Subject: Robot on a floor track for our standard cells

Dear design office,

We build welding and handling cells for vehicle plants and want one unit for all of them: a six-axis industrial robot arm that travels on a linear floor track. We expect to take 300 a year.

The arm must carry 210 kg and reach 2,700 mm, from its first axis to the wrist centre. The load's centre lies up to 240 mm in front of the tool flange and 270 mm off its axis. We need at least 2.9 m of travel at 1.25 m/s, and 65°/s on each of the first three axes. The arm has to serve both sides of the track.

The track may take up a strip of 6.5 by 1.5 m. Our customers' concrete floors are up to 10 mm out of level over that length. Hall cranes there limit the complete arm, without the track, to 1.5 t.

Tools fit ISO 9409-1-160-6-M10. Our cabinet runs on 400 V, holds the seven drives and stands at one end of the track. Its leads end in one size 24 B rectangular plug and three round M23 plugs, and these must not move with the robot. We add a size 70 media hose along the arm, and up to 10 kg of valves on the forearm.

The halls have welding dust and spatter, at 10 to 45 °C, and work runs in three shifts. If the power fails, every axis must hold. If the control fails at full speed and load, the track and the first three axes must still come to rest within the machine. Plant fitters must be able to change a wrist motor without disturbing the rest of the wrist's drive.

For acceptance the robot draws a test figure with an ordinary 18 mm marker, so please include a holder.

Kind regards,
Cell Engineering

**Design reasoning**

## What the load asks of each axis

The load's centre lies 230 + 240 = 470 mm beyond the wrist centre and 270 mm off the axis, so its worst lever there is √(470² + 270²) = 542 mm. The weight is 210 × 9.81 = 2,060 N.

| Axis | At rest, worst place | Drive, rated |
|---|---|---|
| A2 | load 2,060 × 2.89 = 6.0 kN m, arm about 5 (estimate) | 6.7 kN m |
| A3 | load 2,060 × 1.64 = 3.4 kN m, wrist about 0.9 (estimate) | 4.4 kN m |
| A4, A5 | load 2,060 × 0.542 = 1,117 N m | 1,180 and 1,070 N m |
| A6 | load 2,060 × 0.27 = 556 N m | 600 N m |

A2 can't hold 11 kN m on its own. A3 just manages by estimate, provided nothing heavy is added in front of the elbow. Those two facts shape the arm.

## Three choices that settle the layout

| Choice | Alternative | Why it loses |
|---|---|---|
| Gas cylinder helps A2 | Motor and reducer alone | 11 kN m at rest against 6.7 rated |
| Wrist motors behind the elbow | Motors at the wrist | 3 × 12 kg at 1.1 m add 0.39 kN m to A3, which has 0.1 left |
| Rack and pinion | Ball screw, 45 mm root, 40 mm lead | 1.25 m/s needs 1,875 rpm; over 2.9 m it whirls at 21.9 × 45 × 10⁷ / 2,900² = 1,170 rpm |

The links are 1,250 mm and 1,100 mm, with the shoulder 350 mm out from A1 and the forearm's line 55 mm below the elbow. Reach is 350 + 1,250 + 1,101 = 2,701 mm.

The cylinder pulls 25 kN on a lever of the upper arm. With the arm stretched out, its line passes 215 mm from the A2 axis, which gives 5.4 kN m and leaves the drive about 5.6. With the upper arm 15° forward of upright and the forearm laid back level, the cylinder pulls the same way as the load: 25 × 0.156 = 3.9 kN m, plus 2,060 × 1.32 = 2.7, less about 0.3 from the arm's own weight. That is 6.3 kN m, 6 % under the drive's rating, if the gas keeps its full pressure there. A fill for 30 kN would make it 7.1, 6 % over. The arm's weight is an estimate, so the motor's current has to be read in both poses on the first loaded run.

## A track that stays straight on a poor floor

Two 120 × 200 × 10 tubes stand on five feet, at most 1,320 mm apart. I allow 28 kN on one roller when the arm brakes hard. In the middle of a span that bends a tube with 28,000 × 1,320 / 4 / 314,000 = 29 MPa, and it sags 0.2 mm.

Each end of a foot has two M20 jack screws. They lift it up to 12 mm, and the holding bolt then still has 18 mm of thread. Rails and racks lie against a rib that is milled after welding, so weld distortion doesn't reach them.

Eight 110 mm rollers grip the rails from above and below, and four of 72 mm guide the sides. All have eccentric studs, so play is set at assembly. A roller's middle lies 34 mm from its cheek, so 28 kN bend the 40 mm stud with 28,000 × 34 / 6,283 = 152 MPa. Brushes and covers keep spatter off the rails.

The motor gives 32 N m, and an 11 to 1 gearbox turns a pinion of 50 mm pitch radius: 32 × 11 / 0.05 = 7.0 kN before losses. About 6.5 kN accelerate the moving 2,020 kg at 3.2 m/s².

## Three drives through one wrist

The wrist has no wires. A 15 mm bar for A6 runs inside a tube for A5, which runs inside a tube for A4. The middle motor drives the bar directly, and the outer two drive the tubes through 25 mm toothed belts. In the fork, mitre gears turn two of these drives sideways, and belts under the side covers take them to the A5 axis.

Each belt's driving shaft has its own two bearings. A bellows coupling joins it to its motor and is unclamped through a plugged port, so a motor comes off without touching belt or bearings.

## Stopping when the control doesn't

- **Track:** two buffers at each end. The carriage brings ½ × 2,020 × 1.43² = 2.1 kJ, and a drive that pushes on with its peak of 16 kN adds 1.8 kJ over the 110 mm that the carriage alone needs, and more as it presses them further: at least 3.9 of the two buffers' 4 kJ. The maker's curve has to show whether larger ones are needed.
- **A1 to A3:** steel pins that bend and are then renewed. A 40 mm core, with a flow stress of about 450 MPa, gives way at 40³ / 6 × 450 = 4.8 kN m, which is 150 kN at 32 mm from its root. A1's energy, estimated at 4.4 kJ, and 0.8 kJ from a drive that still pushes with its rated 5.9 kN m over 0.14 rad bend it by 5.2 / 4.8 = 1.1 rad. At the drive's peak of 14.7 kN m it would be 4.4 / (4.8 − 14.7 × 32 / 248) = 1.5 rad, nearly flat, so a stronger pin and seat have to be worked out. A3's core is only 30 mm and gives way at 30³ / 6 × 450 = 2.0 kN m.
- **A1 turns more than a full circle**, so its pin pushes a trailing block along a groove instead of meeting a fixed stop.

## Pieces, materials and processes at 300 a year

| Pieces | Material | Process and what it asks |
|---|---|---|
| Beam tubes, seats | S355 | Sawn, welded; seats milled last |
| Rails, racks | C45 | Drilled or cut, induction hardened, ground |
| Deck, 50 mm | S355 | Flame-cut, ground on both faces |
| Cheeks, base, column, upper arm | Ductile iron | Sand cast: draft, cored rooms, walls of 12 mm in the column and 14 in the upper arm |
| Forearm, wrist housing, fork, swivel body | A356, heat treated | Sand cast: light in front of the elbow; threads of the main joints at least 2 diameters deep |
| Pins and most shafts | 42CrMo4 | Turned, bearing seats ground |
| A5 tube shaft | 16MnCr5 | Turned; its needle raceway is hardened |
| Drum, rail covers, cable tray | DC01 | Laser-cut, then rolled or bent |
| Motor guard, valve rail | 5052-H32 | Laser-cut and bent |

At this volume a pattern for each casting is worthwhile, and the links are hollow closed shapes that suit sand cores.

Bought parts are seven servo motors with holding brakes, six cycloidal reducers, the angle gearbox, rollers, belts, mitre gears, couplings, the gas cylinder and the energy chain.

## Cables, hose and valves

The cabinet plugs into a fixed panel on the floor. From there the cables lie in a tray and pass through an energy chain to the carriage. A rolling loop in the drum under the column takes A1's turn. The bundle then runs through the upper arm and arches round the outer side of the elbow. A sealed box on the column holds the board that reads the arm's six resolvers.

Two ball-jointed holders on the upper arm and one on the forearm carry the media hose. A rail on top of the forearm takes the valves.

## Building and servicing it

1. Weld and mill the beam, level it, then fit rails and racks.
2. Roll the carriage on from the end; fit end bars, drive and chain.
3. Bolt on base and column, then upper arm, gas cylinder and forearm.
4. Build the wrist on the bench with its three shafts and push it in from the front. The rear pulleys slip on, so the wrist comes off again without a press.
5. Lay the harness while the housings are open, then close the covers, fill the oil and master the axes with gauge cartridges.

## Check against the brief

| Target | Verdict |
|---|---|
| 210 kg at 240 / 270 mm | **Missed on A5** for a continuous hold: the load alone asks 1,117 N m, 4 % over its rating, though 42 % of its peak. A6 met; A2 has 6 % in hand by estimate, A3 and A4 next to nothing, all three to be tested |
| Reach 2,700 mm | Met: 2,701 |
| Travel 2.9 m, 1.25 m/s | Met: 3.25 m; 3,000 / 11 rpm on the pinion gives 1.43 m/s |
| 65°/s | Met: A2 is slowest, 3,000 × 6 / 235 = 77°/s |
| Both sides | Met: A1 turns ±185° |
| Strip 6.5 × 1.5 m | Met: 5.48 × 1.34 m, with end bars and cable tray |
| Floor 10 mm out | Met: 12 mm |
| Arm 1.5 t | About 1.27 t by estimate; weigh the first one |
| Tool flange, cabinet plugs, hose, valves, marker | Met: six M10 on 160 mm; one 24 B and three M23 inlets; size 70 holders; 18 mm pen bore. 10 kg of valves bend their rail with 98 × 475 / 4 / 600 = 19 MPa and take at most 0.03 kN m of A3's last 0.1 |
| Holding without power | Not shown yet: all seven motors have brakes, but A2's must hold 6,300 / 235 = 27 N m and no brake torque is specified; to be set, then tested |
| Stopping after a control fault | **Open:** at the drives' peak the track's buffers may be too small and A1's pin is too weak; A2's and A3's energies have yet to be set against their pins; then to be tested |
| Dust, 10 to 45 °C, three shifts | **Missed at 45 °C** for the cable under lasting full load, until the drives' current limit is worked out; so must be the motors' torque above their usual 40 °C and the reducers' life; the rest to be tested |
| Wrist motor change | Met, through the ports, once the motor guard is off and the hand is propped, as the brake leaves with the motor |

Weak spots, of which the cable loop stays open:

- The motor plate must come off before the rear belts can be tensioned again.
- The cable loop in the drum bends tightly near one end of A1's range. Its smallest radius has to be set against the cables' limit before release, and it needs a life test.
- The rack has 0.22 mm of play and no axis has an encoder at its output, so precise points should be approached from one side.
- After a full-speed crash the pin is renewed and its neighbours are inspected.

## An overloaded axis, a hot cable and a weak pin

- **A5** needs a larger reducer, rated for 1,117 N m plus the hand's own weight; its motor can stay, as the load asks 1,117 / 164 = 6.8 of its 11 N m before losses. Room in the fork has to be worked out, and the added weight eats into A3's last 0.1 kN m.
- **Cable:** With every motor at its full standstill torque at once, the 6 mm² cores carry 23 A, more than such a bundle bears without end. The drives must hold the lasting current to what it bears at 45 °C; that limit has to be worked out, and may slow heavy cycles.
- **A1's pin:** A 45 mm core would give way at 45³ / 6 × 450 = 6.8 kN m and bend by 4.4 / (6.8 − 1.9) = 0.9 rad at the drive's peak. It would push with about 210 kN instead of 150, so its seat, the trailing block and the block's groove have to be worked out for that.

The model that follows has neither the larger reducer nor the current limit nor a stronger A1 pin yet, and all three hold up its release, as do the checks left open above.

design.py (build123d, millimetres) builds the pieces and their assembly, and ends with product, the parts list, where each made piece names the folder of its shop programs. Its other words: bodies: what moves as one, the first standing still; joins: how the copies of a body hold; joints: a tree, each at 0 in the pose drawn; stops: copies that meet at the end of a range; loops: pins that close a linkage; couples: gears, screws, belts and cables; followers: pushed along until they touch; order: each copy with the way it comes from, and how far; show: about six seconds of the product at work; stands: false if it is held, hung or bolted down; mounted: what a wall, door or bench holds; pushed: stays until it is moved on; yearly: how many are made in a year; spec: the ratings, loads, sizes and flows of such a product; drives: what moves each axis; tools: tool points with their payload; harnesses: wires and cables with their ends, holds and runs, cut to length. Part 1 of 6:

FILE: design.py
"""Six-axis arm, 210 kg at 2700 mm, on a rack-driven floor track."""
import math
from bisect import bisect
from collections import defaultdict, namedtuple
from functools import cache
from itertools import accumulate, groupby

from build123d import *


X, Y, Z = Vector(1, 0, 0), Vector(0, 1, 0), Vector(0, 0, 1)

# Machined features, shared with the programs. "out" points from the metal toward the tool.
Holes = namedtuple("Holes", "points out d depth kind pitch", defaults=["drill", 0])  # kind: drill, ream, dowel, notch, tap, tap through, spot; pitch: of a fine thread
# A round cut over its floor; void: cored; mouth: height of a fit's chamfer; keep: boss left; lead: the chamfer's width and its angle to the axis
LEAD_IN, SEAL_LEAD = 0.5, (1.5, 30)
Seat = namedtuple("Seat", "at out d height void mouth keep lead", defaults=[0, 0, 0, (LEAD_IN, 45)])
Flat = namedtuple("Flat", "at out length width height")
Slot = namedtuple("Slot", "a b out width height")
Groove = namedtuple("Groove", "at out radius half width height")  # a slot on an arc, half degrees to each side of x
Bend = namedtuple("Bend", "at way angle radius")  # in the flat: a point on the bend's middle line, and the way to the flange
# A turned piece: (diameter, z where it ends); lead: outside, at its start; grooves: (root diameter, from z, to z)
Steps = namedtuple("Steps", "start outer inner lead grooves", defaults=[(), (LEAD_IN, 45), ()])


def facing(at, out):
    """The place at a point whose z axis is out."""
    return Plane(at, x_dir=Y if abs(out.X) > 0.999 else X - out * out.X, z_dir=out).location


def spot(place, *point):
    return (place * Pos(*point)).position


def heading(place, way):
    return spot(place, way) - place.position


def polar(radius, angle, z=0):
    return Vector(radius * math.cos(math.radians(angle)), radius * math.sin(math.radians(angle)), z)


def spaced(count):
    return [(k + 0.5) * 360 / count for k in range(count)]


def bolt_circle(place, pcd, angles, z=0):
    return [spot(place, polar(pcd / 2, a, z)) for a in angles]


def row(count, pitch):
    return [(k - (count - 1) / 2) * pitch for k in range(count)]


def o_ring_groove(piece, z):
    root, cord = O_RINGS[piece]
    return root, *[z + side for side in row(2, O_RING_WIDTH[cord])]


def circlip_groove(d, face):
    """It ends at the face that the circlip holds."""
    root, _, width = SHAFT_CLIP[d]
    return root, face - width, face


def grid(xs, ys, zs):
    return [Vector(x, y, z) for x in xs for y in ys for z in zs]


PITCH = {3: 0.5, 4: 0.7, 5: 0.8, 6: 1, 8: 1.25, 10: 1.5, 12: 1.75, 16: 2, 20: 2.5, 24: 3, 30: 1.5}  # M30 is the rollers' fine thread
CLEAR = {3: 3.4, 4: 4.5, 5: 5.5, 6: 6.6, 8: 9, 10: 11, 12: 13.5, 16: 17.5, 20: 22, 24: 25}
CAP_HEAD = {3: (5.5, 2.5), 4: (7, 3), 5: (8.5, 4), 6: (10, 5), 8: (13, 6), 10: (16, 8), 12: (18, 10), 16: (24, 14), 20: (30, 17)}
BUTTON_HEAD = {5: (9.5, 2.75, 3), 6: (10.5, 3.3, 4)}  # ISO 7380: head, height, key
HEXAGON = {8: (13, 5.3, 6.8), 10: (16, 6.4, 8.4), 20: (30, 12.5, 18), 24: (36, 15, 21.5), 30: (46, 18.7, 25.6)}  # across flats, head, nut
PLAY, PRESS, K5, SLIP, N7 = 0.1, 0.03, 0.012, 0.01, 0.02
WASHER = {5: (5.3, 15, 1.2), 8: (8.4, 24, 2), 10: (10.5, 20, 2), 20: (21, 37, 3), 30: (31, 56, 4)}

# ---------------------------------------------------------------- axes
DECK_TOP = 520
A2_OUT, A2_UP, LINK_LENGTH, ARM_DROP, ARM_LENGTH, HAND_LENGTH = 350, 750, 1250, 55, 1100, 230
BASE_FRONT = -90  # A1's zero points along the track, away from the connector box
POSE = {"A1": 94.5, "A2": -27, "A3": 89.5, "A4": 9, "A5": 90, "A6": 0}
RANGE = {"A1": (-185, 185), "A2": (-146, 0), "A3": (-119, 155), "A4": (-350, 350), "A5": (-125, 125), "A6": (-350, 350)}
MASTERING = {"A1": 90, "A2": -90, "A3": 90}  # where each gauge cartridge stands over its notch; A4 to A6 at 0, E1 as drawn
BASE = Pos(0, 0, DECK_TOP)
COLUMN = BASE * Rot(0, 0, BASE_FRONT + POSE["A1"])
SHOULDER = Pos(A2_OUT, 0, A2_UP)
LINK = COLUMN * SHOULDER * Rot(0, POSE["A2"], 0)
ELBOW = Pos(LINK_LENGTH, 0, 0)
ARM = LINK * ELBOW * Rot(0, POSE["A3"], 0)
WRIST = Pos(ARM_LENGTH, 0, -ARM_DROP)
FORK = ARM * WRIST * Rot(POSE["A4"], 0, 0)
HAND = FORK * Rot(0, POSE["A5"], 0)

# ---------------------------------------------------------------- bought drives; motor flanges and shafts to IEC 60072, reducer sizes and ratios estimated
Motor = namedtuple("Motor", "square length cap flange pilot pcd screw shaft shaft_length key sockets")
MAIN_MOTOR = Motor(190, 215, 40, 18, 180, 215, 12, 32, 58, 10, [((0, 117, -160), -X), ((0, 117, -198), -X)])
WRIST_MOTOR = Motor(130, 205, 35, 12, 110, 130, 8, 24, 50, 8, [((-22, 87, -165), -Z), ((22, 87, -165), -Z)])

# A reducer stands on its flange at z = 0; its carrier runs from -back to front; side: the end that is the output; play: of its two spigots.
Reducer = namedtuple("Reducer", "od flange pcd count screw body back front carrier side out_pcd out_angles out_screw through shaft ratio play", defaults=[PLAY])
ROOT_ANGLES = [a + half for half in (0, 180) for a in (54, 72, 90, 108, 126)]
REDUCER = {
    "A1": Reducer(480, 35, 440, 16, 16, 400, 40, 110, 360, 1, 320, spaced(12), 16, 96, 50, 209),
    "A2": Reducer(430, 32, 390, 20, 16, 340, 70, 60, 290, 1, 220, spaced(12), 20, 0, 50, 235),
    "A3": Reducer(315, 29, 290, 20, 12, 250, 30, 115, 220, 1, 180, [a + k for a in (30, 150, 270) for k in (-36, -18, 0, 18, 36)], 16, 0, 50, 214),
    "A4": Reducer(228, 22, 208, 20, 8, 186, 55, 36, 172, 1, 150, ROOT_ANGLES, 10, 0, 66, 180),
    "A5": Reducer(210, 15, 194, 20, 8, 178, 45, 31, 154, -1, 124, [a + k for a in (90, 270) for k in row(5, 22)], 12, 36, 30, 164, 0.03),
    "A6": Reducer(184, 18, 164, 12, 8, 140, 43, 30, 120, 1, 76, spaced(8), 10, 0, 30, 98),
}
A1_SEAT, A2_SEAT, A3_SEAT, A4_SEAT, A5_SEAT, A6_SEAT = 320, 5, -140, 786, 89, 171
A1_AT = Pos(0, 0, A1_SEAT)
A2_AT = facing((0, A2_SEAT, 0), -Y)
A3_AT = facing((0, A3_SEAT, 0), -Y)
A4_AT = facing((A4_SEAT - ARM_LENGTH, 0, 0), X)
A5_AT = facing((0, A5_SEAT, 0), Y)
A6_AT = facing((A6_SEAT, 0, 0), X)
O_RING, O_RING_GROOVE, O_RING_Z = 3, 2.4, -9
CARRIER_PILOT = 4  # each link is centred on the rim of its carrier
BEARING = {"6001": (12, 28, 8), "6004": (20, 42, 12), "3204": (20, 47, 20.6), "6006": (30, 55, 13), "61910": (50, 72, 12), "61813": (65, 85, 10)}
ALLOY_SEAT = {"3204": 46.97, "61910": 71.96, "61813": 84.955}  # P7 in aluminium: still tight when 50 K warmer
SEAL, SWIVEL_SEAL, CROSS_SEAL, TUBE_SEAL_D, BUSH_L = (50, 72, 8), (65, 80, 8), (25, 42, 7), 55, 15
NEEDLE, SMALL_NEEDLE = (30, 37, 16), (15, 21, 12)
INPUT_SEAL, CARRIER_SEAL, INNER_SEAL, SEAL_RACES = (35, 45, 7), (35, 55, 8), (15, 21, 5), (13, 20)  # round and in the A5 shaft; the lengths of its two hardened rings
O_RINGS = {"Input O-ring": (49.2, 2), "Root O-ring": (90, 3), "Sleeve O-ring": (61.8, 2), "Cap O-ring": (25.6, 1.5)}  # bore as fitted, cord
O_RING_WIDTH = {1.5: 2, 2: 2.7, 3: 4}  # the groove's width, by cord; each is squeezed by a fifth
SHAFT_CLIP = {40: (37.5, 1.75, 1.85), 50: (47, 2, 2.15)}  # DIN 471: the groove's root, the ring's thickness, the groove's width
CIRCLIP_GROOVE, CIRCLIP_T, TUBE_BEARING_SUNK, RETAINER_T = 58, 2, 12, 3  # DIN 472, 55 x 2
BELT_PITCH, BELT_LAND, BELT_BACK, PULLEY_FLANGE = 5, 0.57, 1.2, 2  # HTD 5M
REAR_TEETH, SIDE_TEETH, BELT_W = 56, 40, 25
PULLEY_W = BELT_W + 2 * PULLEY_FLANGE
TAPER_BUSH = {1108: (38, 6.4), 1210: (47.5, 9.5)}  # its large end, and its screws
IDLER_TEETH, IDLER_W, IDLER_ARM, IDLER_ARM_T, SIDE_IDLER_LIFT = 20, 29, 25, 4, 5
IDLER_X = {"rear": -65, "A5": -120, "A6": -65}  # a tensioner's screw, from the driven pulley
MITRE_MODULE, MITRE_TEETH, MITRE_NOSE, MITRE_BACK = 2.5, 24, 21, 45
Key = namedtuple("Key", "piece width height length depth")
KEYS = {14: Key("Key", 5, 5, 16, 3), 28: Key("Key 8x5", 8, 5, 18, 3), 50: Key("Key 14x6", 14, 6, 25, 4)}  # by shaft: DIN 6885 A, the low form on tubes
COUPLING_D, COUPLING_L, COUPLING_HUB, COUPLING_SCREW = 66, 67, 21, (7, 23)  # a clamp screw: from the hub's end, and off the axis
GAUGE_THREAD, GAUGE_GAP, NOTCH_D = 10, 1.5, 5  # gauge cartridges
BRIDGE_H, BRIDGE_RISE, BRIDGE_REACH, BRIDGE_SCREWS = 35, 22, 54, grid([0], row(2, 18), [0])
LOCK_SCREW, LOCK_SCREW_L, LOCK_TIP, LOCK_GROOVE = 12, 35, (8.5, 6), (9, 4)  # ISO 4028: its dog point, across and long; the groove for it, wide and deep

# Panel sockets: the heavy-duty bulkhead housing 24 B, and M23 with a square flange
Socket = namedtuple("Socket", "piece cut flange pitch screw")
HOOD_SOCKET, ROUND_SOCKET = Socket("Hood socket", (108, 35), (140, 44), (130, 32), 4), Socket("Round socket", (20,), (26, 26), (19.8, 19.8), 3)
# The track's cables end in closed feed-through housings with a gland, whose mating faces are free for the cabinet's plugs; the cut-outs pass the cables' other plugs
HOOD_INLET, ROUND_INLET = Socket("Hood inlet", (122, 45), (156, 57), (140, 40), 4), Socket("Round inlet", (29,), (40, 40), (30, 30), 3)
INLET_L = {HOOD_INLET: 120, ROUND_INLET: 70}  # from the flange to the gland's mouth
SOCKET_FLANGE, SOCKET_MOUTH, HOOD_L, HOOD_W, HOOD_H, GLAND_L, LUG_T = 4, 20, 120, 43, 88, 28, 1.5
HOOD_ROOM = 0.4  # all round, between the socket's collar and the hood that its levers draw down

# ---------------------------------------------------------------- track
BEAM_LENGTH, BEAM_MID = 5000, -1130
FEET = [BEAM_MID + y for y in (-2330, -1320, 0, 1320, 2330)]
FLOOR_PLATE, FLOOR_T, FLOOR_X, ANCHOR_PITCH = 360, 20, 350, 290
GROUND = 5  # the floor's face; the anchors are cut off this far below it
PAD_W, PAD_L, PAD_T = 160, 220, 20
FOOT_L, FOOT_W, FOOT_T, FOOT_BOLT_X, JACK_PITCH = 854, 200, 20, 395, 110
TUBE_W, TUBE_H, TUBE_WALL, TUBE_X = 120, 200, 10, 297
TUBE_Z = GROUND + FLOOR_T + PAD_T + FOOT_T
CROSS_H, CROSS_LENGTH, TREAD_T = 160, 2 * TUBE_X - TUBE_W, 4
STRIP_W, STRIP_T, STRIP_X, SHOULDER_H = 140, 25, 270, 5
RAIL_W, RAIL_T, RAIL_LENGTH, RAIL_X, RAIL_BOLT_X, RAIL_PITCH = 140, 25, BEAM_LENGTH // 2, 345, 310, 125
RAIL_Z = TUBE_Z + TUBE_H + STRIP_T
RAIL_BOLTS = row(RAIL_LENGTH // RAIL_PITCH, RAIL_PITCH)
MODULE, PINION_TEETH, RACK_TEETH, RACK_W, RACK_H, BACKLASH = 4, 25, 99, 50, 40, 0.22
PINION_X, PINION_Y, PINION_BORE, PINION_KEY = 140, 785, 50, 14
PINION_R, RACK_PITCH = MODULE * PINION_TEETH / 2, math.pi * MODULE
RACK_LENGTH, RACK_X, RACK_BOLT_X = RACK_TEETH * RACK_PITCH, PINION_X + PINION_R, 26
RACK_YS, RACK_BOLTS = [PINION_Y - 102.5 * RACK_PITCH - y for y in row(3, RACK_LENGTH)], row(6, 220)
COVER_T, COVER_X, COVER_FOOT, COVER_WEB, COVER_TOP, COVER_LIP, COVER_BOLT_X = 2, 240, 28, 141, 150, 14, 12
COVER_LENGTH, COVER_BOLTS = 1135, row(2, 750)
END_T, END_LEG, END_BOW, END_BAR, END_BOLTS = 60, 220, 140, 100, [y - RAIL_LENGTH / 2 for y in RAIL_BOLTS[-2:]]
# Two cellular buffers at each end take the carriage's 2.1 kJ in about 110 mm; the controller's range ends OVERRUN short of them
BUFFER_D, BUFFER_L, BUFFER_X, BUFFER_PITCH, OVERRUN = 125, 190, -65, 130, 50
TRAY_X, TRAY_W, TRAY_H, TRAY_T, TRAY_LENGTH = 685, 250, 40, 2, BEAM_LENGTH / 4
TRAY_SLOTS, TRAY_BRIDGES = row(23, 50), (-375, 25, 425)
CHAIN_W, CHAIN_H, CHAIN_WALL, CHAIN_PITCH, CHAIN_BEND_LINKS, CHAIN_UPPER, CHAIN_LOWER, CHAIN_END = 210, 75, 6, 95, 9, 20, 3, 45
CHAIN_TURN = 180 / CHAIN_BEND_LINKS
CHAIN_R = CHAIN_PITCH / 2 / math.sin(math.radians(CHAIN_TURN / 2))
CHAIN_FOOT, GLIDE_LENGTH, GLIDE_PITCH, GLIDE_FLOOR = 10, 780, 420, 3
CHAIN_LOW = GROUND + TRAY_T + CHAIN_FOOT + CHAIN_H / 2
CHAIN_HIGH = CHAIN_LOW + 2 * CHAIN_R
CHAIN_BEND = CHAIN_END - CHAIN_UPPER * CHAIN_PITCH
CHAIN_START = CHAIN_BEND + CHAIN_LOWER * CHAIN_PITCH
CHAIN_BOLTS, CHAIN_BOLT_Y, COMB_Y, COMB_DROP = row(2, 80), 100, 165, 20

# ---------------------------------------------------------------- carriage
DECK_T, DECK_X, DECK_CORNER, DECK_BOW, DECK_HOLE = 50, 470, 530, 650, 230
DECK_Z = DECK_TOP - DECK_T
CHEEK_X, CHEEK_T, CHEEK_WEB, CHEEK_BOLT_IN, CHEEK_BOLTS = 428, 44, 22, 20, row(3, 40)  # three screws over each pair of rollers
ROLLER_D, ROLLER_W, ROLLER_Y, SIDE_ROLLER_D, SIDE_ROLLER_W, SIDE_ROLLER_Y = 110, 38, 390, 72, 24, 515
ROLLER_SHANK, ROLLER_THREAD, ROLLER_GRIP = 40, 30, CHEEK_T - 3  # 28 kN on one roller bend its shank with 150 MPa
SIDE_STUD, SIDE_STUD_L, SIDE_STUD_PITCH, SIDE_SHANK_L = 24, 62, 1.5, 31  # the stud that ISO 7063 gives a roller of 72
PLAQUE_AT, PLAQUE_T, PLAQUE_SCREWS = facing((CHEEK_X + CHEEK_WEB - 3, -143, 358), X), 2, grid(row(2, 330), row(2, 76), [0])
ROLLER_Z = (RAIL_Z + RAIL_T + ROLLER_D / 2, RAIL_Z - ROLLER_D / 2)
RAIL_EDGE = RAIL_X + RAIL_W / 2
ROLLER_COLLAR, SIDE_COLLAR, SIDE_BOSS = 15, 8, (RAIL_Z + RAIL_T + 8, RAIL_Z + RAIL_T + 44)
DRIVE_T, DRIVE_SPACER_T, DRIVE_START, DRIVE_END, STRIKER_Y, STRIKER_T = 35, 25, 465, 920, -630, 60
DRIVE_Z = DECK_Z - DRIVE_SPACER_T - DRIVE_T
DRIVE_BOLTS = [(x, y) for x in (-60, 220) for y in (500, 570)]
GEARBOX, GEARBOX_H, GEARBOX_AXIS, GEARBOX_NECK, GEARBOX_NOSE, GEARBOX_BOLTS = 240, 175, 98, 90, 110, row(2, 196)
SHIELD_X, SHIELD_W, SHIELD_H, SHIELD_T = 78, 250, 144, 2  # the guard round the pinion
SHIELD_SCREWS = grid([SHIELD_X - 16], [PINION_Y + y for y in row(2, 130)], [DRIVE_Z])
BUFFER_FACE = BEAM_LENGTH / 2 + END_BOW - BUFFER_L
TRAVEL = (BEAM_MID - BUFFER_FACE - STRIKER_Y, BEAM_MID + BUFFER_FACE - DRIVE_END)
DRIVER_Y, DRIVER_Z, DRIVER_X, DRIVER_TUBE, DRIVER_T, DRIVER_BOLTS, DRIVER_LOW = 170, 365, 560, 50, 10, (-105, 55), 255
DRIVER_TOP = CHAIN_HIGH - CHAIN_H / 2 - DRIVER_T

# ---------------------------------------------------------------- base
DRUM_R, DRUM_T, DRUM_Z, DRUM_H, DRUM_ARC, DRUM_SCREW_Z = 368, 3, 80, 358, 145.8, 93
DRUM_HALVES, DRUM_SCREWS = [BASE_FRONT + a for a in row(2, 146)], row(3, 60)  # two like shells, which go on from the sides once the cable loop is clamped
BASE_PAD = 35
BASE_BOLTS = [spot(Rot(0, 0, a), 395, y, BASE_PAD) for a in (0, 90, 180, 270) for y in (-100, 100)]
BOX_W, BOX_H, BOX_DEPTH, BOX_Y, BOX_T = 400, 350, 112, 433, 5
S355_BEND = 8  # inside radius in 5 mm plate
BOX_SCREWS = grid(row(2, 60), [BOX_Y + 23], [DRUM_Z])
# A round pin places the base and a flat-sided one clocks it. Its two lands stand across the line between them, so the holes' distance may be 0.35 off either way
BASE_PINS, BASE_PIN_D, BASE_PIN_L, BASE_PIN_SUNK, BASE_PIN_LAND = grid(row(2, 870), [0], [0]), 20, 60, 35, 3
PIN_COLLAR_D, PIN_COLLAR_T, PIN_COLLAR_SUNK = 28, 4, 4.3  # the flat-sided pin's collar lies in the deck, under the base
LOOP_R, LOOP_FLOOR, LOOP_START, LOOP_END = 316, 104, 0, 60  # the hose loop of A1
# A1's stop: a pin under the column drags a block along a groove, which ends 187 degrees each way
# The block's foot is 250 long and runs under a slotted plate, so 150 kN on its head lift its tail with only 26 kN, and always under the plate's middle screws
A1_STOP_R, A1_STOP_ANGLE, DOG_HALF, DOG_W, DOG_PLAY, DOG_TRAVEL, STOP_TRACK_T, STOP_TRACK_GRIP, STOP_GROOVE_H = 248, 180, 26, 28, 0.2, 23, 35, 18, 23
DOG_H, DOG_FOOT, DOG_HEAD_W, DOG_HEAD_HALF, STOP_TRACK_R, KEEPER_T = 65, STOP_GROOVE_H - DOG_PLAY, 19, 8, (202, 274), 8
KEEPER_SCREWS = bolt_circle(Pos(), 536, row(5, 6) + row(2, 80)) + bolt_circle(Pos(), 452, row(3, 4) + row(2, 40) + row(2, 84))
STOP_TRACK_ANGLE = BASE_FRONT + A1_STOP_ANGLE + 180
STOP_TRACK_AT = Pos(0, 0, A1_SEAT + REDUCER["A1"].flange) * Rot(0, 0, STOP_TRACK_ANGLE)
A1_NOTCH = Vector(211, 0, STOP_TRACK_T + KEEPER_T)

# ---------------------------------------------------------------- column; rows: x, low, high, left, right, fullness
COLUMN_ROWS = [(-515, 690, 835, -70, 118, 4, 0), (-400, 600, 830, -90, 122, 4, 0), (-280, 474, 820, -135, 126, 5, 0), (-120, 460, 825, -180, 128, 5, 0),
               (60, 460, 900, -220, 128, 5, 0), (200, 462, 990, -235, 128, 5, 0), (330, 475, 1025, -235, 128, 5, 0), (625, 475, 1025, -235, 128, 5, 0)]
COLUMN_PLINTH = [(-290, 0), (-284, 100, 20), (-120, 154, 200), (120, 186, 400), (368, 180, 30), (420, 0), (406, -86, 20), (-120, -108, 400), (-284, -98, 20)]
COLUMN_BACK = [(-480, 712), (-425, 708, 25), (-388, 605, 200), (-296, 480), (-480, 480)]  # the inside of the steep wall under the pivot
COLUMN_WALL, FLANGE_R, FLANGE_TOP, FLANGE_UNDER = 12, 430, 474, 449
COLUMN_FOOT = A1_SEAT + REDUCER["A1"].front
WELL_CORNER = 20  # the cored well stands 8 clear of the A1 motor's flange all round
A2_MOTOR_AT = facing((A2_OUT, 120, A2_UP), -Y)
LID_AT, LID_W, LID_H, LID_T = facing((-210, -130, 610), -Y), 220, 190, 3
LID_SCREWS = grid(row(2, LID_W - 20), row(2, LID_H - 20), [0])
BOARD_W, BOARD_H, BOARD_T, BOARD_LIFT = 140, 110, 1.6, 10
BOARD_SCREWS = grid(row(3, 64), row(2, 98), [0])
TUB_FLANGE, TUB_H, TUB_FLOOR, GLAND_THREAD, GLAND_PITCH, SIGNAL_D = 6, 73, 8, 16, 1.5, 6.5  # the board's sealed box
BOARD_PLUGS = {"data": (48, -40), "A1": (-48, 40), "A2": (-18, 40), "A3": (18, 40), "A4": (-48, -40), "A5": (-18, -40), "A6": (18, -40)}
PIVOT, LEVER, BALANCER_Y = (-440, 766), (60, 238), -195
PIVOT_POINT = Vector(PIVOT[0], BALANCER_Y, PIVOT[1])
BARREL_D, BARREL_END, GLAND_END, PISTON_D, VESSEL_D, VESSEL_UP = 108, 465, 483, 80, 136, 126
ROD_IN, ROD_STROKE = -228, 375  # the rod is right out at A2 = 10 degrees, well beyond the bent stop pin
PIVOT_FACE, LEVER_FACE, PIN_D, EYE_D, EYE_W, ROD_EYE_D, ROD_EYE_W, PIN_PLAY = -138, -288, 45, 60, 110, 40, 44, 0.03
PIVOT_LOCK, LEVER_LOCK, LEVER_SHOULDER = -44, -18, -70  # each pin slips into its bore; a dog-point screw locks it by a ring groove, where it is hardly bent
LEVER_CLIP = LEVER_SHOULDER - ROD_EYE_W - 2
# A stop pin is a ductile steel core in a jacket, set deep in a bore; its stud only holds it in. The jacket takes a slow run. At full speed the core bends at its root and
# so limits the force, and the pin is renewed. A core of 40 (4.8 kN m) that is struck 32 from its root yields at 150 kN.
# The elbow's core is lighter, and is set deeper because its boss is aluminium
Stop = namedtuple("Stop", "d height spigot socket stud thread")
MAIN_STOP, ELBOW_STOP = Stop(50, 60, 40, 50, 12, 18), Stop(50, 50, 30, 60, 12, 24)
STOP_R, STOP_LEVER, A2_LUG_ANGLE, A2_LUG_R, A2_OVERRUN = 245, 32, -14, 30, 6.5
A2_STOP_ANGLES = (-28, 146)
A2_BUFFERS = bolt_circle(SHOULDER * A2_AT, 2 * STOP_R, A2_STOP_ANGLES)
FRAME_TUBE, FRAME_X, FRAME_Y, FRAME_Z, FRAME_FOOT_T = 35, (-335, 205), -520, (355, 985), 8
FRAME_SCREWS = grid(row(3, 80), [-395], [FLANGE_TOP])
CLAMP_W, CLAMP_H, CLAMP_L, CLAMP_PITCH, HOSE_D, BUNDLE_D, TRUNK_D = 80, 66, 30, 62, 48, 32, 40
DECK_CLAMP = Pos(380, 505) * Rot(0, 0, 75)
BASE_CLAMP = Rot(0, 0, LOOP_START) * Pos(LOOP_R, 0, LOOP_FLOOR)
LOOP_CLAMP = Rot(0, 0, LOOP_END) * Pos(LOOP_R, 0, FLANGE_UNDER) * Rot(0, 180, 0)
FLANGE_CLAMPS = [Rot(0, 0, 128) * Pos(345, 0, FLANGE_TOP), Pos(20, -305, FLANGE_TOP) * Rot(0, 0, -100)]

# ---------------------------------------------------------------- upper arm; rows: x, outside, inside, low, high, fullness
LINK_ROWS = [(-120, -190, -100, -100, 100, 2.6, 0), (0, -275, -102, -158, 158, 2.8, 0), (140, -345, -125, -182, 182, 3, 0), (300, -360, -142, -180, 180, 3, 0),
             (700, -357, -148, -152, 152, 3, 0), (920, -350, -168, -136, 136, 3.2, 0), (1070, -324, -187, -131, 131, 4, 0), (1260, -316, -190, -130, 130, 5, 0)]
LINK_WALL, HUB_R, HEAD_R, HUB_FLOOR, HEAD_FLOOR, HEAD_IN, HEAD_OUT = 14, 168, 139, -95, -290, -185, -321
# The hub's barrel runs on into the shell as a collar, 26 thick, whose rim rises in one sweep; the shell under the lever is as thick, and thins toward the elbow
COLLAR_RIM = [(-200, 158), (-74, 158, 120), (12, 262, 60), (200, 285)]
ROOT_ROWS = [(0, -262, -114, -140, 140, 2.8, 0), (140, -341, -135, -168, 168, 3, 0)]
STRAP_Y, STRAP_T, STRAP_X, STRAP_W, HOLDERS_X, INNER_CLAMP_X = -364, 5, (160, 975), 115, (225, 900), 480
HOLDER_D, HOLDER_W, HOLDER_UP, HOLDER_FOOT, HOLDER_PITCH = 124, 52, 66, 8, 80
HOLDER_EAR = 16
HOLDER_THREADS = Holes(grid([0], row(2, HOLDER_D + 8), [HOLDER_UP + HOLDER_EAR]), Z, 6, 26, "tap")  # two screws close its halves
SHORT_SPACER, LONG_SPACER, SPACER_D = 25, 50, 18

# ---------------------------------------------------------------- forearm; rows as for the column
ARM_ROWS = [(-174, -310, 205, -100, 100, 5, 0), (-60, -300, 198, -102, 102, 5, 0), (60, -258, 176, -104, 104, 4, 0), (250, -202, 122, -110, 110, 2.8, 0),
            (380, -172, 78, -111, 111, 2.2, 0), (445, -166, 58, -110, 110, 2, 0)]
ARM_WALL, ARM_BACK, ARM_FRONT, ARM_FLANGE_R, BULKHEAD = 16, -170, 460, 122, (-44, -26)
PLATE_T, MOTOR_PITCH = 20, 150
MOTOR_Z = {"A4": -ARM_DROP + MOTOR_PITCH, "A6": -ARM_DROP, "A5": -ARM_DROP - MOTOR_PITCH}
PLATE_AT = facing((ARM_BACK, 0, -ARM_DROP), -X)
PLATE_SCREWS = grid(row(2, 160), sorted(row(2, 110) + row(2, 380)), [0])  # they stand clear of the couplings' ports
PLATE_DOWELS, DOWEL_D, DOWEL_L, PORT_THREAD = grid(row(2, 160), [0], [0]), 8, 28, 12
A3_MOTOR_AT = facing((0, 98, 0), -Y)
A3_BUFFERS = bolt_circle(facing((0, -112, 0), -Y), 410, (24, -32))
RAIL_POSTS = [(-140, 262), (335, 160)]
VALVE_W, VALVE_T, VALVE_PITCH = 100, 6, 64
GUARD_T, GUARD_SEAT, GUARD_Z, GUARD_R = 6, 96, (-345, 315), 62
GUARD_SCREWS = grid([-148], [GUARD_SEAT], (-175, -95, 95))
GUARD_TIES = [(-400, 225), (-545, 40)]
BRACKET_AT, BRACKET_T, BRACKET_WEB, BRACKET_PAD = facing((325, -120, 0), -Y), 5, 142, 125
BRACKET_SCREWS = grid((35, 70), [15], [0])
TOP_CLAMP = Pos(-55, 0, 200)
SPARE_CLAMP = facing((240, -90, -185), -Y) * Rot(0, 0, 90)

# ---------------------------------------------------------------- wrist
HOUSING_FLANGE, HOUSING_PCD, HOUSING_SPIGOT, HOUSING_R, HOUSING_NECK = 25, 218, 160, 114, 94
HOUSING_SCREWS = bolt_circle(facing((ARM_FRONT, 0, -ARM_DROP), X), HOUSING_PCD, spaced(20))
ROOT = A4_SEAT + REDUCER["A4"].front - ARM_LENGTH
ROOT_SEAT, THROAT, FORK_FACE, A5_CROSS, A6_CROSS = -195, 69, 112, -225, -155
FORK_ROWS = [(-268, -86, 86, -86, 86, 2, 0), (-225, -96, 100, -90, 90, 2.4, 0), (-170, -106, 106, -92, 92, 3, 0), (-100, -106, 106, -84, 84, 3.4, 0), (-40, -100, 100, -70, 70, 3.4, 0)]
SWIVEL_R, SWIVEL_SIDE, SWIVEL_BEARING, SWIVEL_NECK = 101, -66, -60, 80
A5_STOP, PAD_D, PAD_H, PAD_X = 127, 22, 12, 131  # the neck meets a pad in the fork's throat
CAP_H, CAP_WALL, CAP_LAND, GASKET_T, GASKET_GAP = 47, 5, 14, 1, 0.85
# A side cover: two radii, x apart; room: the two radii inside; so many screws stand in bosses; shed: how far the large end slopes in over its rim
Cap = namedtuple("Cap", "x small large room screws bosses shed", defaults=[0])
A5_CAP = Cap(A5_CROSS, 52, 120, (46, 102), [(-175, 61), (-110, 82), (-39, 106), (50, 101), (106, 39)], 4, 40)
A6_CAP = Cap(A6_CROSS, 70, 84, (50, 62), [(-208, 30), (-160, 61), (-80, 68), (0, 75), (62, 42)], 0)
SLEEVE_D, SLEEVE_PCD, SLEEVE_FLANGE, SEAT_D, PULLEY_Z, CROSS_BEARINGS = 65, 77, 7, 14, 123, (55, 107)
CROSS_COLLAR, CROSS_END = CROSS_BEARINGS[0] + BEARING["6004"][2], PULLEY_Z + PULLEY_W
SLEEVE_O_RING, CAP_O_RING = 104, -114.5
SLEEVE = Steps(40, [(SLEEVE_D - 0.02, FORK_FACE), (88, FORK_FACE + SLEEVE_FLANGE)], [(42 - N7, CROSS_COLLAR), (37, CROSS_BEARINGS[1]), (42 - N7, FORK_FACE + SLEEVE_FLANGE)], SEAL_LEAD,
               [o_ring_groove("Sleeve O-ring", SLEEVE_O_RING)])
CROSS_SHAFT = Steps(MITRE_NOSE, [(SEAT_D + PRESS, MITRE_BACK), (20 + K5, CROSS_COLLAR), (24, CROSS_BEARINGS[1]), (20 + K5, PULLEY_Z), (SEAT_D - SLIP, CROSS_END)])
CROSS_KEYS = [(SEAT_D, 33), (SEAT_D, 138)]
# The long shafts, with z along the forearm from the elbow. Each is located at one place: A4 in the bulkhead, A5 in the A4 carrier, A6 in the fork's front wall.
BELT_PLANE = {"A5": -114, "A4": -79}
CLIP_RECESS = (66, 2.5)  # in the A4 pulley's face: across, deep
A4_START, A4_CLIP = BELT_PLANE["A4"] - 3, BELT_PLANE["A4"] + CLIP_RECESS[1]
A5_APEX, A6_APEX, A4_END, A5_END, A6_END, A6_BEARING, A6_CAP_FACE = ARM_LENGTH + A5_CROSS, ARM_LENGTH + A6_CROSS, A4_SEAT - 11, 880, 950, -127, -110
COUPLING_X, SHAFT_BACK, TUBE_BEARING = ARM_BACK - PLATE_T + 5, -137, ARM_LENGTH + ROOT - TUBE_BEARING_SUNK - BEARING["6006"][2]
NEEDLES, STEADY_X = (-83, A5_END - INNER_SEAL[2] - 1 - SMALL_NEEDLE[2]), 364
INPUT_KEYWAY_END, INPUT_O_RING, INPUT_FRONT = A4_END - 13, A4_END - 7, A4_SEAT + 7  # the O-ring lies beyond the keyway, on the plain nose of the A4 shaft
LONG_SHAFT = {
    "A4": Steps(A4_START, [(50 - SLIP, BULKHEAD[0] + 12), (TUBE_SEAL_D - PLAY, ARM_FRONT + 20), (TUBE_SEAL_D, A4_SEAT - REDUCER["A4"].back), (49.97, A4_END)],
                [(NEEDLE[1] - N7, A4_START + NEEDLE[2]), (34, A4_END)], grooves=[circlip_groove(50, A4_CLIP)]),
    "A5": Steps(BELT_PLANE["A5"], [(28, BELT_PLANE["A5"] + PULLEY_W), (29.97, -60), (32, TUBE_BEARING - SEAL_RACES[0]), (30 + K5, A5_APEX - MITRE_BACK), (28 + PRESS, A5_APEX - MITRE_NOSE), (27.5, A5_END)],
                [(21.5, NEEDLES[0]), (SMALL_NEEDLE[1] - N7, NEEDLES[0] + SMALL_NEEDLE[2]), (17, NEEDLES[1]), (SMALL_NEEDLE[1] - N7, A5_END)]),
    "A6": Steps(SHAFT_BACK, [(SMALL_NEEDLE[0], A6_APEX - MITRE_BACK), (SEAT_D + PRESS, A6_END)]),
}
JOURNAL_END = ARM_LENGTH + A6_BEARING + 7.5  # the A6 shaft is too long for the lathe, so its journal is turned apart and pressed on
A6_LEAD = [(SMALL_NEEDLE[0] / 2 - 0.5, SHAFT_BACK), (SMALL_NEEDLE[0] / 2, SHAFT_BACK + 2)]
A6_JOURNAL = Steps(A6_APEX - MITRE_NOSE, [(20, A6_END + 10), (15, ARM_LENGTH + A6_BEARING), (12 - SLIP, JOURNAL_END)], [(SEAT_D, A6_END + 3), (0, JOURNAL_END)])
LONG_KEYS = {"A4": [(50, INPUT_KEYWAY_END - 16), (50, BELT_PLANE["A4"] + PULLEY_W - KEYS[50].length / 2 - PLAY)], "A5": [(28, A5_APEX - 33)], "A6": [(SEAT_D, A6_APEX - 33)]}
# A pulley shaft is located by a double-row bearing and steadied by a second one, 46 further on: 620 N of belt pull on A5's put 1500 and 880 N on them
TAIL_SPACER = 30
TAIL_BEARING = BULKHEAD[0] + BEARING["3204"][2] + TAIL_SPACER
TAIL_END = TAIL_BEARING + BEARING["6004"][2]
TAIL_THREAD = {"end thread": Holes([Z * (TAIL_END - 0.5)], Z, 8, 20, "tap")}
PULLEY_SHAFT = {axis: Steps(SHAFT_BACK, [(SMALL_NEEDLE[0], COUPLING_X + COUPLING_L), (28, x + PULLEY_W), (32, BULKHEAD[0] - 2), (26, BULKHEAD[0]), (20 + K5, TAIL_END - 0.5)])
                for axis, x in BELT_PLANE.items()}
BEARING_CAP = Steps(A6_BEARING + BEARING["6001"][2], [(BEARING["6001"][1] - PLAY, A6_CAP_FACE), (48, A6_CAP_FACE + RETAINER_T)], [(23, A6_CAP_FACE - 1), (0, A6_CAP_FACE + RETAINER_T)],
                    grooves=[o_ring_groove("Cap O-ring", CAP_O_RING)])
# Tool flange to ISO 9409-1-160-6-M10: rim 200 h8, recess 100 H7 with 9 free over the carrier's screws, pin hole 10 H7
FLANGE_BACK, FLANGE_RECESS, TOOL_RIM = A6_SEAT + REDUCER["A6"].front, HAND_LENGTH - 19, 199.97
TOOL_FLANGE = Steps(FLANGE_BACK - 2, [(TOOL_RIM, HAND_LENGTH)], [(REDUCER["A6"].carrier, FLANGE_BACK), (50, FLANGE_RECESS), (100, HAND_LENGTH)])
TOOL_SCREWS = bolt_circle(Pos(), 160, spaced(6), HAND_LENGTH)
PEN_D, PEN_LENGTH, PEN_BAR_W, PEN_BAR_T = 18, 140, 40, 12


# ================================================================ lofted bodies
def section(x, y0, y1, z0, z1, n, mid, slope, side):
    """The outline across X at x: y0 to y1 wide at height mid, z0 to z1 high. n: 2 an ellipse, 3 full, 6 nearly square; (above, below) if they differ. Both halves lean in from mid by slope, the draft."""
    y, half, edges = (y0 + y1) / 2, (y1 - y0) / 2, []
    for high, power in zip((z1 - mid, z0 - mid), n if isinstance(n, tuple) else (n, n)):
        if abs(high) < 1e-6:
            edges.append(Edge.make_line((x, y1, mid), (x, y0, mid)))
            continue
        lean = min(slope * abs(high), 0.6 * half)
        turns = [k * math.pi / 400 for k in range(401)]
        rise = [abs(math.sin(t)) ** (2 / power) if 0 < k < 400 else 0 for k, t in enumerate(turns)]
        fine = [Vector(x, y + (half - lean * r) * math.copysign(abs(math.cos(t)) ** (2 / power), math.cos(t)), mid + high * r) for t, r in zip(turns, rise)]
        run = [0, *accumulate((b - a).length for a, b in zip(fine, fine[1:]))]
        spots = [(bisect(run, s := run[-1] * k / 12) - 1, s) for k in range(1, 12)]
        points = [fine[0], *(fine[i] + (fine[i + 1] - fine[i]) * ((s - run[i]) / (run[i + 1] - run[i])) for i, s in spots), fine[-1]]
        ways = [Vector(0, -lean, way * high).normalized() * (run[-1] / 12) for way in (1, -1)]
        edges.append(Edge.make_spline(points, ways, parameters=list(range(13)), scale=False))
    return Wire([edges[side < 0], Edge.make_line((x, y0, mid), (x, y1, mid))] if side else edges)


def rounded(s, depth, how):
    """Rows that close the end s over depth: a "dome", a barrel about "y" or "z" (which narrows at its tip, for draft), or "flat" with an edge of that radius."""
    x, y0, y1, z0, z1, n, mid = s
    y, out = (y0 + y1) / 2, []
    for f in (0.12, 0.2, 0.3, 0.4, 0.5, 0.6, 0.7, 0.8, 0.87, 0.93, 0.97, 0.99, 1):
        fy, fz = {"dome": (f, f), "y": (1, f), "z": (f, 1 - (1 - f) ** 4 * 1.3), "flat": (1, 1)}[how]
        edge = abs(depth) * (1 - f) * (how == "flat")
        out.append((x + depth * (1 - math.sqrt(1 - f * f)), y + (y0 - y) * fy + edge, y + (y1 - y) * fy - edge, mid + (z0 - mid) * fz + edge, mid + (z1 - mid) * fz - edge, n, mid))
    return out


def even(rows):
    """Rows at even steps, on curves that pass through the given ones and never overshoot them: a loft through uneven sections bulges."""
    flat = [(*r[:5], *(r[5] if isinstance(r[5], tuple) else (r[5], r[5])), r[6]) for r in rows]
    steps = [math.hypot(b[0] - a[0], max(abs(v - u) for u, v in zip(a[1:5], b[1:5]))) for a, b in zip(flat, flat[1:])]
    rates = [[(v - u) / h for u, v in zip(a, b)] for a, b, h in zip(flat, flat[1:], steps)]
    slopes = [rates[0], *([2 * p * q / (p + q) if p * q > 0 else 0 for p, q in zip(a, b)] for a, b in zip(rates, rates[1:])), rates[-1]]
    out, count = [], min(max(round(sum(steps) / 15), 20), 40)
    for i in range(count):
        s, k = i * sum(steps) / (count - 1), 0
        while k < len(steps) - 1 and s > steps[k]:
            s, k = s - steps[k], k + 1
        t, h = s / steps[k], steps[k]
        r = [(1 + 2 * t) * (1 - t) ** 2 * a + t * (1 - t) ** 2 * h * p + t * t * (3 - 2 * t) * b + t * t * (t - 1) * h * q for a, b, p, q in zip(flat[k], flat[k + 1], slopes[k], slopes[k + 1])]
        out.append((*r[:5], (r[5], r[6]), r[7]))
    return out


def laid(rows, wall, start, end, past):
    rows = [(*r[:5], r[5] if len(r) > 5 else 2.5, r[6] if len(r) > 6 else (r[3] + r[4]) / 2) for r in rows]
    if wall:
        slope = lambda k, i: (rows[min(k + 1, len(rows) - 1)][i] - rows[max(k - 1, 0)][i]) / (rows[min(k + 1, len(rows) - 1)][0] - rows[max(k - 1, 0)][0])
        rows = [(r[0], *(r[i] + wall * math.hypot(1, slope(k, i)) * (1 if i % 2 else -1) for i in range(1, 5)), *r[5:]) for k, r in enumerate(rows)]
    for way, how in ((1, start), (-1, end)):
        first, rest = (rows[0], rows[1:]) if way > 0 else (rows[-1], rows[-2::-1])
        first = (first[0] + way * (wall if how else -past * bool(wall)), *first[1:])
        rows = ((rounded(first, way * max(how[0] - wall, 1), how[1]) if how else [first]) + rest)[::way]
    return even(rows)


def body(rows, wall=0.0, start=None, end=None, side=0, past=1.0, draft=1.5, at=Plane.XY):
    """A smooth solid along X through rows (x, y0, y1, z0, z1, n, mid); n and mid may be left off; mid = z0 (a flat bottom) is for solid bodies with square or dome ends only.
    start, end: (depth, "dome", "y", "z" or "flat") closes that end inside the first or last x, round or with an edge radius, and the next row lies further in than depth; None cuts it square and leaves it open.
    With wall: the room inside, which runs past an open end. side: 1 or -1 gives only what lies above or below mid; a room then reaches 1 past it, so that a half shell is the one less the other. at: where X, Y and Z lie."""
    rows = [(*r[:6], r[6] - side * bool(wall)) for r in laid(rows, wall, start, end, past)]
    near = [(rows[max(k - 1, 0)], rows[min(k + 1, len(rows) - 1)]) for k in range(len(rows))]
    steep = [min(math.hypot(1, max(abs(b[1] - a[1]), abs(b[2] - a[2])) / (b[0] - a[0])), 4) for a, b in near]
    return Solid.make_loft([at * section(*r, math.tan(math.radians(draft)) * s, side) for r, s in zip(rows, steep)])


# ================================================================ features
def spun(profile, place=Pos()):
    """A profile of (radius, z) or (radius, z, fillet), revolved about the z axis of a place."""
    with BuildPart() as part:
        revolve(Plane.XZ * outline(profile), Axis.Z)
    return place * part.part


def outline(points):
    """A polygon of (x, y) or (x, y, corner radius)."""
    area = sum(a[0] * b[1] - a[1] * b[0] for a, b in zip(points, [*points[1:], points[0]]))
    with BuildSketch() as sketch:
        Polygon(*[p[:2] for p in points[::1 if area > 0 else -1]], align=None)
        for x, y, radius in (p for p in points if len(p) == 3):
            fillet(sketch.vertices().sort_by_distance((x, y, 0))[0], radius)
    return sketch.sketch


def oblong(width, height, radius=0, at=(0, 0)):
    corner = (radius,) if radius else ()
    return outline([(at[0] + u * width / 2, at[1] + v * height / 2, *corner) for u, v in ((-1, -1), (1, -1), (1, 1), (-1, 1))])


def pear(x, small, large):
    """The outline round a circle of radius large at the origin and one of radius small at x, left of it."""
    angle = 90 + math.degrees(math.asin((large - small) / -x))
    far = Vector(x, 0)
    with BuildSketch() as sketch:
        with BuildLine():
            ThreePointArc(polar(large, -angle), (large, 0), polar(large, angle))
            Line(polar(large, angle), far + polar(small, angle))
            ThreePointArc(far + polar(small, angle), (x - small, 0), far + polar(small, -angle))
            Line(far + polar(small, -angle), polar(large, -angle))
        make_face()
    return sketch.sketch


def arc_slot(radius, half, width):
    with BuildSketch() as sketch:
        SlotArc(Edge.make_three_point_arc(polar(radius, -half), polar(radius, 0), polar(radius, half)), width)
    return sketch.sketch


def lead_length(lead):
    return lead[0] / math.tan(math.radians(lead[1]))


def prism(sketch, z0, z1, place=Pos()):
    with BuildPart() as part:
        extrude(Pos(0, 0, z0) * sketch, z1 - z0, Z)
    return place * part.part


def tapered(sections, place=Pos(), ruled=True):
    """A loft through (z, sketch) pairs."""
    with BuildPart() as part:
        loft([Pos(0, 0, z) * sketch.face() for z, sketch in sections], ruled=ruled)
    return place * part.part


def pad(width, length, radius, height, place, draft=2):
    """A drafted boss with round corners; the sizes are those of its top."""
    grow = height * math.tan(math.radians(draft))
    return tapered([(0, oblong(width + 2 * grow, length + 2 * grow, radius + grow)), (height, oblong(width, length, radius))], place)


def drafted(half, gain, height=130):
    """The section of a wall that stands across a mould's parting: each side gains so much toward both ends."""
    return outline([(half, 0), (half + gain, height), (-half - gain, height), (-half, 0), (-half - gain, -height), (half + gain, -height)])

def rod(d, z0, z1, place=Pos()):
    return place * Solid.make_cylinder(d / 2, z1 - z0, Plane.XY.offset(z0))


def block(x0, x1, y0, y1, z0, z1):
    return Solid.make_box(x1 - x0, y1 - y0, z1 - z0, Plane((x0, y0, z0)))


def remove(*shapes):
    add(list(shapes), mode=Mode.SUBTRACT)


def machine(features):
    """Takes the machined features out of the part that is being built."""
    tools = []
    for f in features.values():
        if isinstance(f, Holes):
            r = f.d / 2
            profile = [(0, 1), (r, 1), (r, -f.depth), (0, -f.depth)]
            if f.kind == "spot":
                profile = [(0, 0), (r, 0), (r, f.depth), (0, f.depth)]
            if f.kind in ("notch", "dowel"):
                profile[3] = (0, -f.depth - 0.6 * r)
            if f.kind == "tap":
                core, floor = r - PITCH[f.d] / 2, -f.depth - 2 * PITCH[f.d]
                profile[3:] = [(core, -f.depth), (core, floor), (0, floor - core * math.tan(math.radians(20)))]
            tool = spun(profile)
            tools += [facing(p, f.out or Vector(p.X, p.Y).normalized()) * tool for p in f.points]
        elif isinstance(f, Seat):
            r, inner = f.d / 2, f.keep / 2
            wall = [(r, f.mouth - lead_length(f.lead)), (r + f.lead[0], f.mouth), (inner, f.mouth)] if f.mouth else [(r, f.height), (inner, f.height)]
            tools.append(spun([(inner, 0), (r, 0), *wall], facing(f.at, f.out)))
        elif isinstance(f, Flat):
            tools.append(prism(oblong(f.length, f.width, 10), 0, f.height, facing(f.at, f.out)))
        elif isinstance(f, Groove):
            tools.append(prism(arc_slot(f.radius, f.half, f.width), 0, f.height, facing(f.at, f.out)))
        else:
            a, b = Vector(f.a), Vector(f.b)
            tools.append(prism(pear(-(b - a).length, f.width / 2, f.width / 2), 0, f.height, Plane(b, b - a, f.out).location))
    if tools:
        remove(*tools)


def finished(blank, features):
    with BuildPart() as part:
        add(blank)
        machine(features)
    return part.part


def casting(form, cores, features):
    with BuildPart() as part:
        add(form)
        for core in cores:
            remove(core)
        machine(features)
    return part.part


def allowance(bend, t):
    return math.radians(abs(bend.angle)) * (bend.radius + k_factor(bend, t) * t)


def k_factor(bend, t):
    return 0.38 if bend.radius <= t else 0.43 if bend.radius <= 3 * t else 0.5


def fold_axis(bend, t):
    way = Vector(bend.way)
    start = Vector(bend.at) - way * allowance(bend, t) / 2
    return Axis(start + Z * (t + bend.radius), way.cross(Z)) if bend.angle > 0 else Axis(start - Z * bend.radius, Z.cross(way))


def fold(bends, t):
    """Where the flat beyond these bends comes to lie."""
    place = Pos()
    for bend in bends:
        axis = fold_axis(bend, t)
        place *= Location(axis.position, axis.direction, abs(bend.angle)) * Pos(-axis.position - Vector(bend.way) * allowance(bend, t))
    return place


Sheet = namedtuple("Sheet", "flat t features bends edge", defaults=[{}, (), 0])  # edge: a chamfer round its outline, on both faces
LASER_EDGE, FLAME_EDGE = 0.5, 1


def folded(sheet):
    """A cut blank with its holes, bent from the outermost flange inward."""
    with BuildPart() as blank:
        add(prism(sheet.flat, 0, sheet.t))
        if sheet.edge:
            chamfer([edge for face in blank.faces().filter_by(Plane.XY) for edge in face.outer_wire().edges()], sheet.edge)
    shape = finished(blank.part, sheet.features)
    for bend in reversed(sheet.bends):
        way, half = Vector(bend.way), allowance(bend, sheet.t) / 2
        start, end = (Plane(Vector(bend.at) + way * s, z_dir=way) for s in (-half, half))
        near, flange = shape.solid().split(start, Keep.BOTTOM), shape.solid().split(end, Keep.TOP)
        with BuildPart() as part:
            add(near)
            revolve([f for f in near.faces() if abs(start.to_local_coords(f.center()).Z) < 1e-4], fold_axis(bend, sheet.t), abs(bend.angle))
            add(fold([bend], sheet.t) * flange)
        shape = part.part
    return shape


def pierced(sketch, *openings):
    """A flat outline less openings: sketches, or (diameter, points)."""
    with BuildSketch() as flat:
        add(sketch)
        for opening in openings:
            if isinstance(opening, tuple):
                with Locations(*[tuple(p)[:2] for p in opening[1]]):
                    Circle(opening[0] / 2, mode=Mode.SUBTRACT)
            else:
                add(opening, mode=Mode.SUBTRACT)
    return flat.sketch


Section = namedtuple("Section", "width height wall length features", defaults=[{}])


def sawn(bar):
    """A length of flat bar or hollow section along y, centred, lying on z = 0."""
    with BuildPart() as part:
        with BuildSketch(Plane.XZ):
            add(oblong(bar.width, bar.height, 2 * bar.wall, (0, bar.height / 2)))
            if bar.wall:
                add(oblong(bar.width - 2 * bar.wall, bar.height - 2 * bar.wall, bar.wall, (0, bar.height / 2)), mode=Mode.SUBTRACT)
        extrude(amount=bar.length / 2, both=True)
        machine(bar.features)
    return part.part


def contour(start, steps, side, lead=(LEAD_IN, 45)):
    """(radius, z) along a stepped outside (side 1) or bore (side -1), with a lead-in at each open corner."""
    points = []
    for k, (d, end) in enumerate(steps):
        begin, r = steps[k - 1][1] if k else start, d / 2
        first, last = (d and (not 0 <= n < len(steps) or side * (d - steps[n][0]) > 2 * LEAD_IN) for n in (k - 1, k + 1))
        entry = (LEAD_IN, 45) if k else lead
        points += [(r - side * entry[0], begin), (r, begin + lead_length(entry))] if first else [(r, begin)]
        points += [(r, end - LEAD_IN), (r - side * LEAD_IN, end)] if last else [(r, end)]
    return points


def turned(steps, features={}):
    bore = contour(steps.start, steps.inner or [(0, steps.outer[-1][1])], -1)
    with BuildPart() as part:
        add(spun(contour(steps.start, steps.outer, 1, steps.lead) + bore[::-1]))
        for root, z0, z1 in steps.grooves:
            remove(ring(root, 2 * root, z0, z1))
        machine(features)
    return part.part


def keyways(keys):
    """DIN 6885, width P9."""
    slots = {}
    for n, (d, z) in enumerate(keys, 1):
        k = KEYS[d]
        slots[f"keyway {n}"] = Slot(*grid([d / 2 - k.depth], [0], [z + s for s in row(2, k.length - k.width + 2 * PLAY)]), X, k.width - PRESS, k.depth + 0.5)
    return slots


def keyed_bore(d, z0, z1, key, rise=2):
    remove(rod(d, z0, z1), block(0, d / 2 + rise + 0.3, -key / 2 - 0.015, key / 2 + 0.015, z0, z1))


def clamp_holes(place, z=0):
    return [spot(place, x, 0, z) for x in row(2, CLAMP_PITCH)]


def pitch_radius(teeth):
    return teeth * BELT_PITCH / math.tau


def idler_place(teeth, belt):
    """A tensioner's screw in the frame of its belt. The wheel meshes with one strand from inside, and is swung outward to tighten it."""
    return Pos(IDLER_X[belt], pitch_radius(teeth) - pitch_radius(IDLER_TEETH))


def socket_screws(kind):
    return grid(row(2, kind.pitch[0]), row(2, kind.pitch[1]), [0])


def panel_sheet(flat, t, sockets, studs, bends):
    """A sheet with the cut-outs and threads for its sockets, and holes for earth studs."""
    cuts = [place * oblong(*kind.cut, 2) if len(kind.cut) == 2 else (*kind.cut, [place.position]) for kind, place in sockets.values()]
    threads = {f"{name} threads": Holes([spot(place, p) for p in socket_screws(kind)], -Z, kind.screw, t, "tap through") for name, (kind, place) in sockets.items()}
    return Sheet(pierced(flat, *cuts, (CLEAR[8], [place.position for place in studs.values()])), t, threads, bends)


def lock_thread(place, z, d, reach):
    """For the screw that locks a pin of diameter d in its boss."""
    return Holes([spot(place, 0, reach, z)], heading(place, Y), LOCK_SCREW, reach - d / 2 + 2, "tap through")


def lock_groove(d, z):
    width, depth = LOCK_GROOVE
    return d - 2 * depth, z - width / 2, z + width / 2


def case_seat(axis, place, face, stock=8, thread=2):
    """Face, spigot bore and tapped ring for a reducer's case; thread: its depth in diameters."""
    r, out = REDUCER[axis], heading(place, Z)
    return {f"{axis} case face": Seat(place.position, out, face, stock, r.body - 20),
            f"{axis} spigot bore": Seat(spot(place, 0, 0, -r.back - 2), out, r.body, r.back + 2, r.body - 20, r.back + 2, lead=SEAL_LEAD),
            f"{axis} case threads": Holes(bolt_circle(place, r.pcd, spaced(r.count)), out, r.screw, thread * r.screw, "tap")}


def carrier_holes(axis, place, beyond=0):
    r = REDUCER[axis]
    return bolt_circle(place, r.out_pcd, r.out_angles, r.front + beyond if r.side > 0 else -r.back - beyond)


def stop_seats(name, points, out, face, stock, pin):
    cuts = {}
    for n, p in enumerate(points, 1):
        cuts |= {f"{name} face {n}": Seat(p, out, face, stock), f"{name} bore {n}": Seat(p - out * pin.socket, out, pin.spigot, pin.socket)}
    return cuts | {f"{name} threads": Holes([p - out * pin.socket for p in points], out, pin.stud, pin.thread + 2, "tap")}


def notch(at, out):
    """The cone into which a gauge cartridge's pin drops."""
    return Holes([Vector(at)], out, NOTCH_D, 1, "notch")


def bridge_threads(place):
    return Holes([spot(place, p) for p in BRIDGE_SCREWS], heading(place, Z), 6, 11, "tap")


def ports(points, out, depth):
    """Plugged holes for the key of a coupling's clamp screw."""
    return {"ports": Holes(points, out, PORT_THREAD - PITCH[PORT_THREAD], depth), "port threads": Holes(points, out, PORT_THREAD, 15, "tap")}


def motor_seat(place, face, height, thread=(20, "tap")):
    """Face, pilot, seal bore and threads for a main motor."""
    m, out = MAIN_MOTOR, heading(place, -Z)
    return {"motor face": Seat(place.position, out, face, height),
            "motor pilot": Seat(spot(place, 0, 0, 5), out, m.pilot, 5, 0, 5),
            "seal bore": Seat(spot(place, 0, 0, 20), out, SEAL[1], 15, 0, 15),
            "input bore": Seat(spot(place, 0, 0, 46), out, SEAL[0] + 8, 26),
            "motor threads": Holes(bolt_circle(place, m.pcd, spaced(4)), out, m.screw, *thread)}


# ================================================================ track
ANCHORS = grid(row(2, ANCHOR_PITCH), row(2, ANCHOR_PITCH), [FLOOR_T])
BEAM_TUBE = Section(TUBE_W, TUBE_H, TUBE_WALL, BEAM_LENGTH)
CROSS_TUBE = Section(TUBE_W, CROSS_H, 6, CROSS_LENGTH, {"vent": Holes([Vector(TUBE_W / 2, 0, CROSS_H / 2)], X, 8, 7)})
FOOT_BAR = Section(FOOT_W, FOOT_T, 0, FOOT_L, {"bolt holes": Holes(grid([0], row(2, 2 * FOOT_BOLT_X), [FOOT_T]), Z, CLEAR[20], FOOT_T),
                                               "jack threads": Holes(grid(row(2, JACK_PITCH), row(2, 2 * FOOT_BOLT_X), [FOOT_T]), Z, 20, FOOT_T, "tap through"),
                                               "earth thread": Holes([Vector(88, -FOOT_BOLT_X, FOOT_T)], Z, 8, FOOT_T, "tap through")})
LEVELLING_PAD = Section(PAD_W, PAD_T, 0, PAD_L, {"thread": Holes([Z * PAD_T], Z, 20, PAD_T, "tap through")})
SIDE_STRIP = Section(30, 30, 0, PAD_W)
RAIL = Section(RAIL_W, RAIL_T, 0, RAIL_LENGTH, {"bolt holes": Holes(grid([RAIL_BOLT_X - RAIL_X], RAIL_BOLTS, [RAIL_T]), Z, CLEAR[20], RAIL_T)})
RACK = Section(RACK_W, RACK_H, 0, RACK_LENGTH - 0.4, {"bolt holes": Holes(grid([RACK_BOLT_X + MODULE - RACK_W / 2], RACK_BOLTS, [RACK_H]), Z, CLEAR[12], RACK_H)})
STRIP_BOLTS = [y + b for y in row(2, RAIL_LENGTH) for b in RAIL_BOLTS]
# The ledges are milled on the welded beam; rails and racks are pushed against the rib that is left between them.
# The gantry's table takes 2440, so each seat is three lengths, and the beam is moved on along its finished rib for each
STRIP_H, LEDGE_W, E1_GAUGE = STRIP_T + SHOULDER_H, 82, Vector(STRIP_X + STRIP_W / 2, -344, RAIL_Z - STRIP_T / 2)
STRIP_JOINTS = [-BEAM_LENGTH / 2, *row(2, 1500), BEAM_LENGTH / 2]
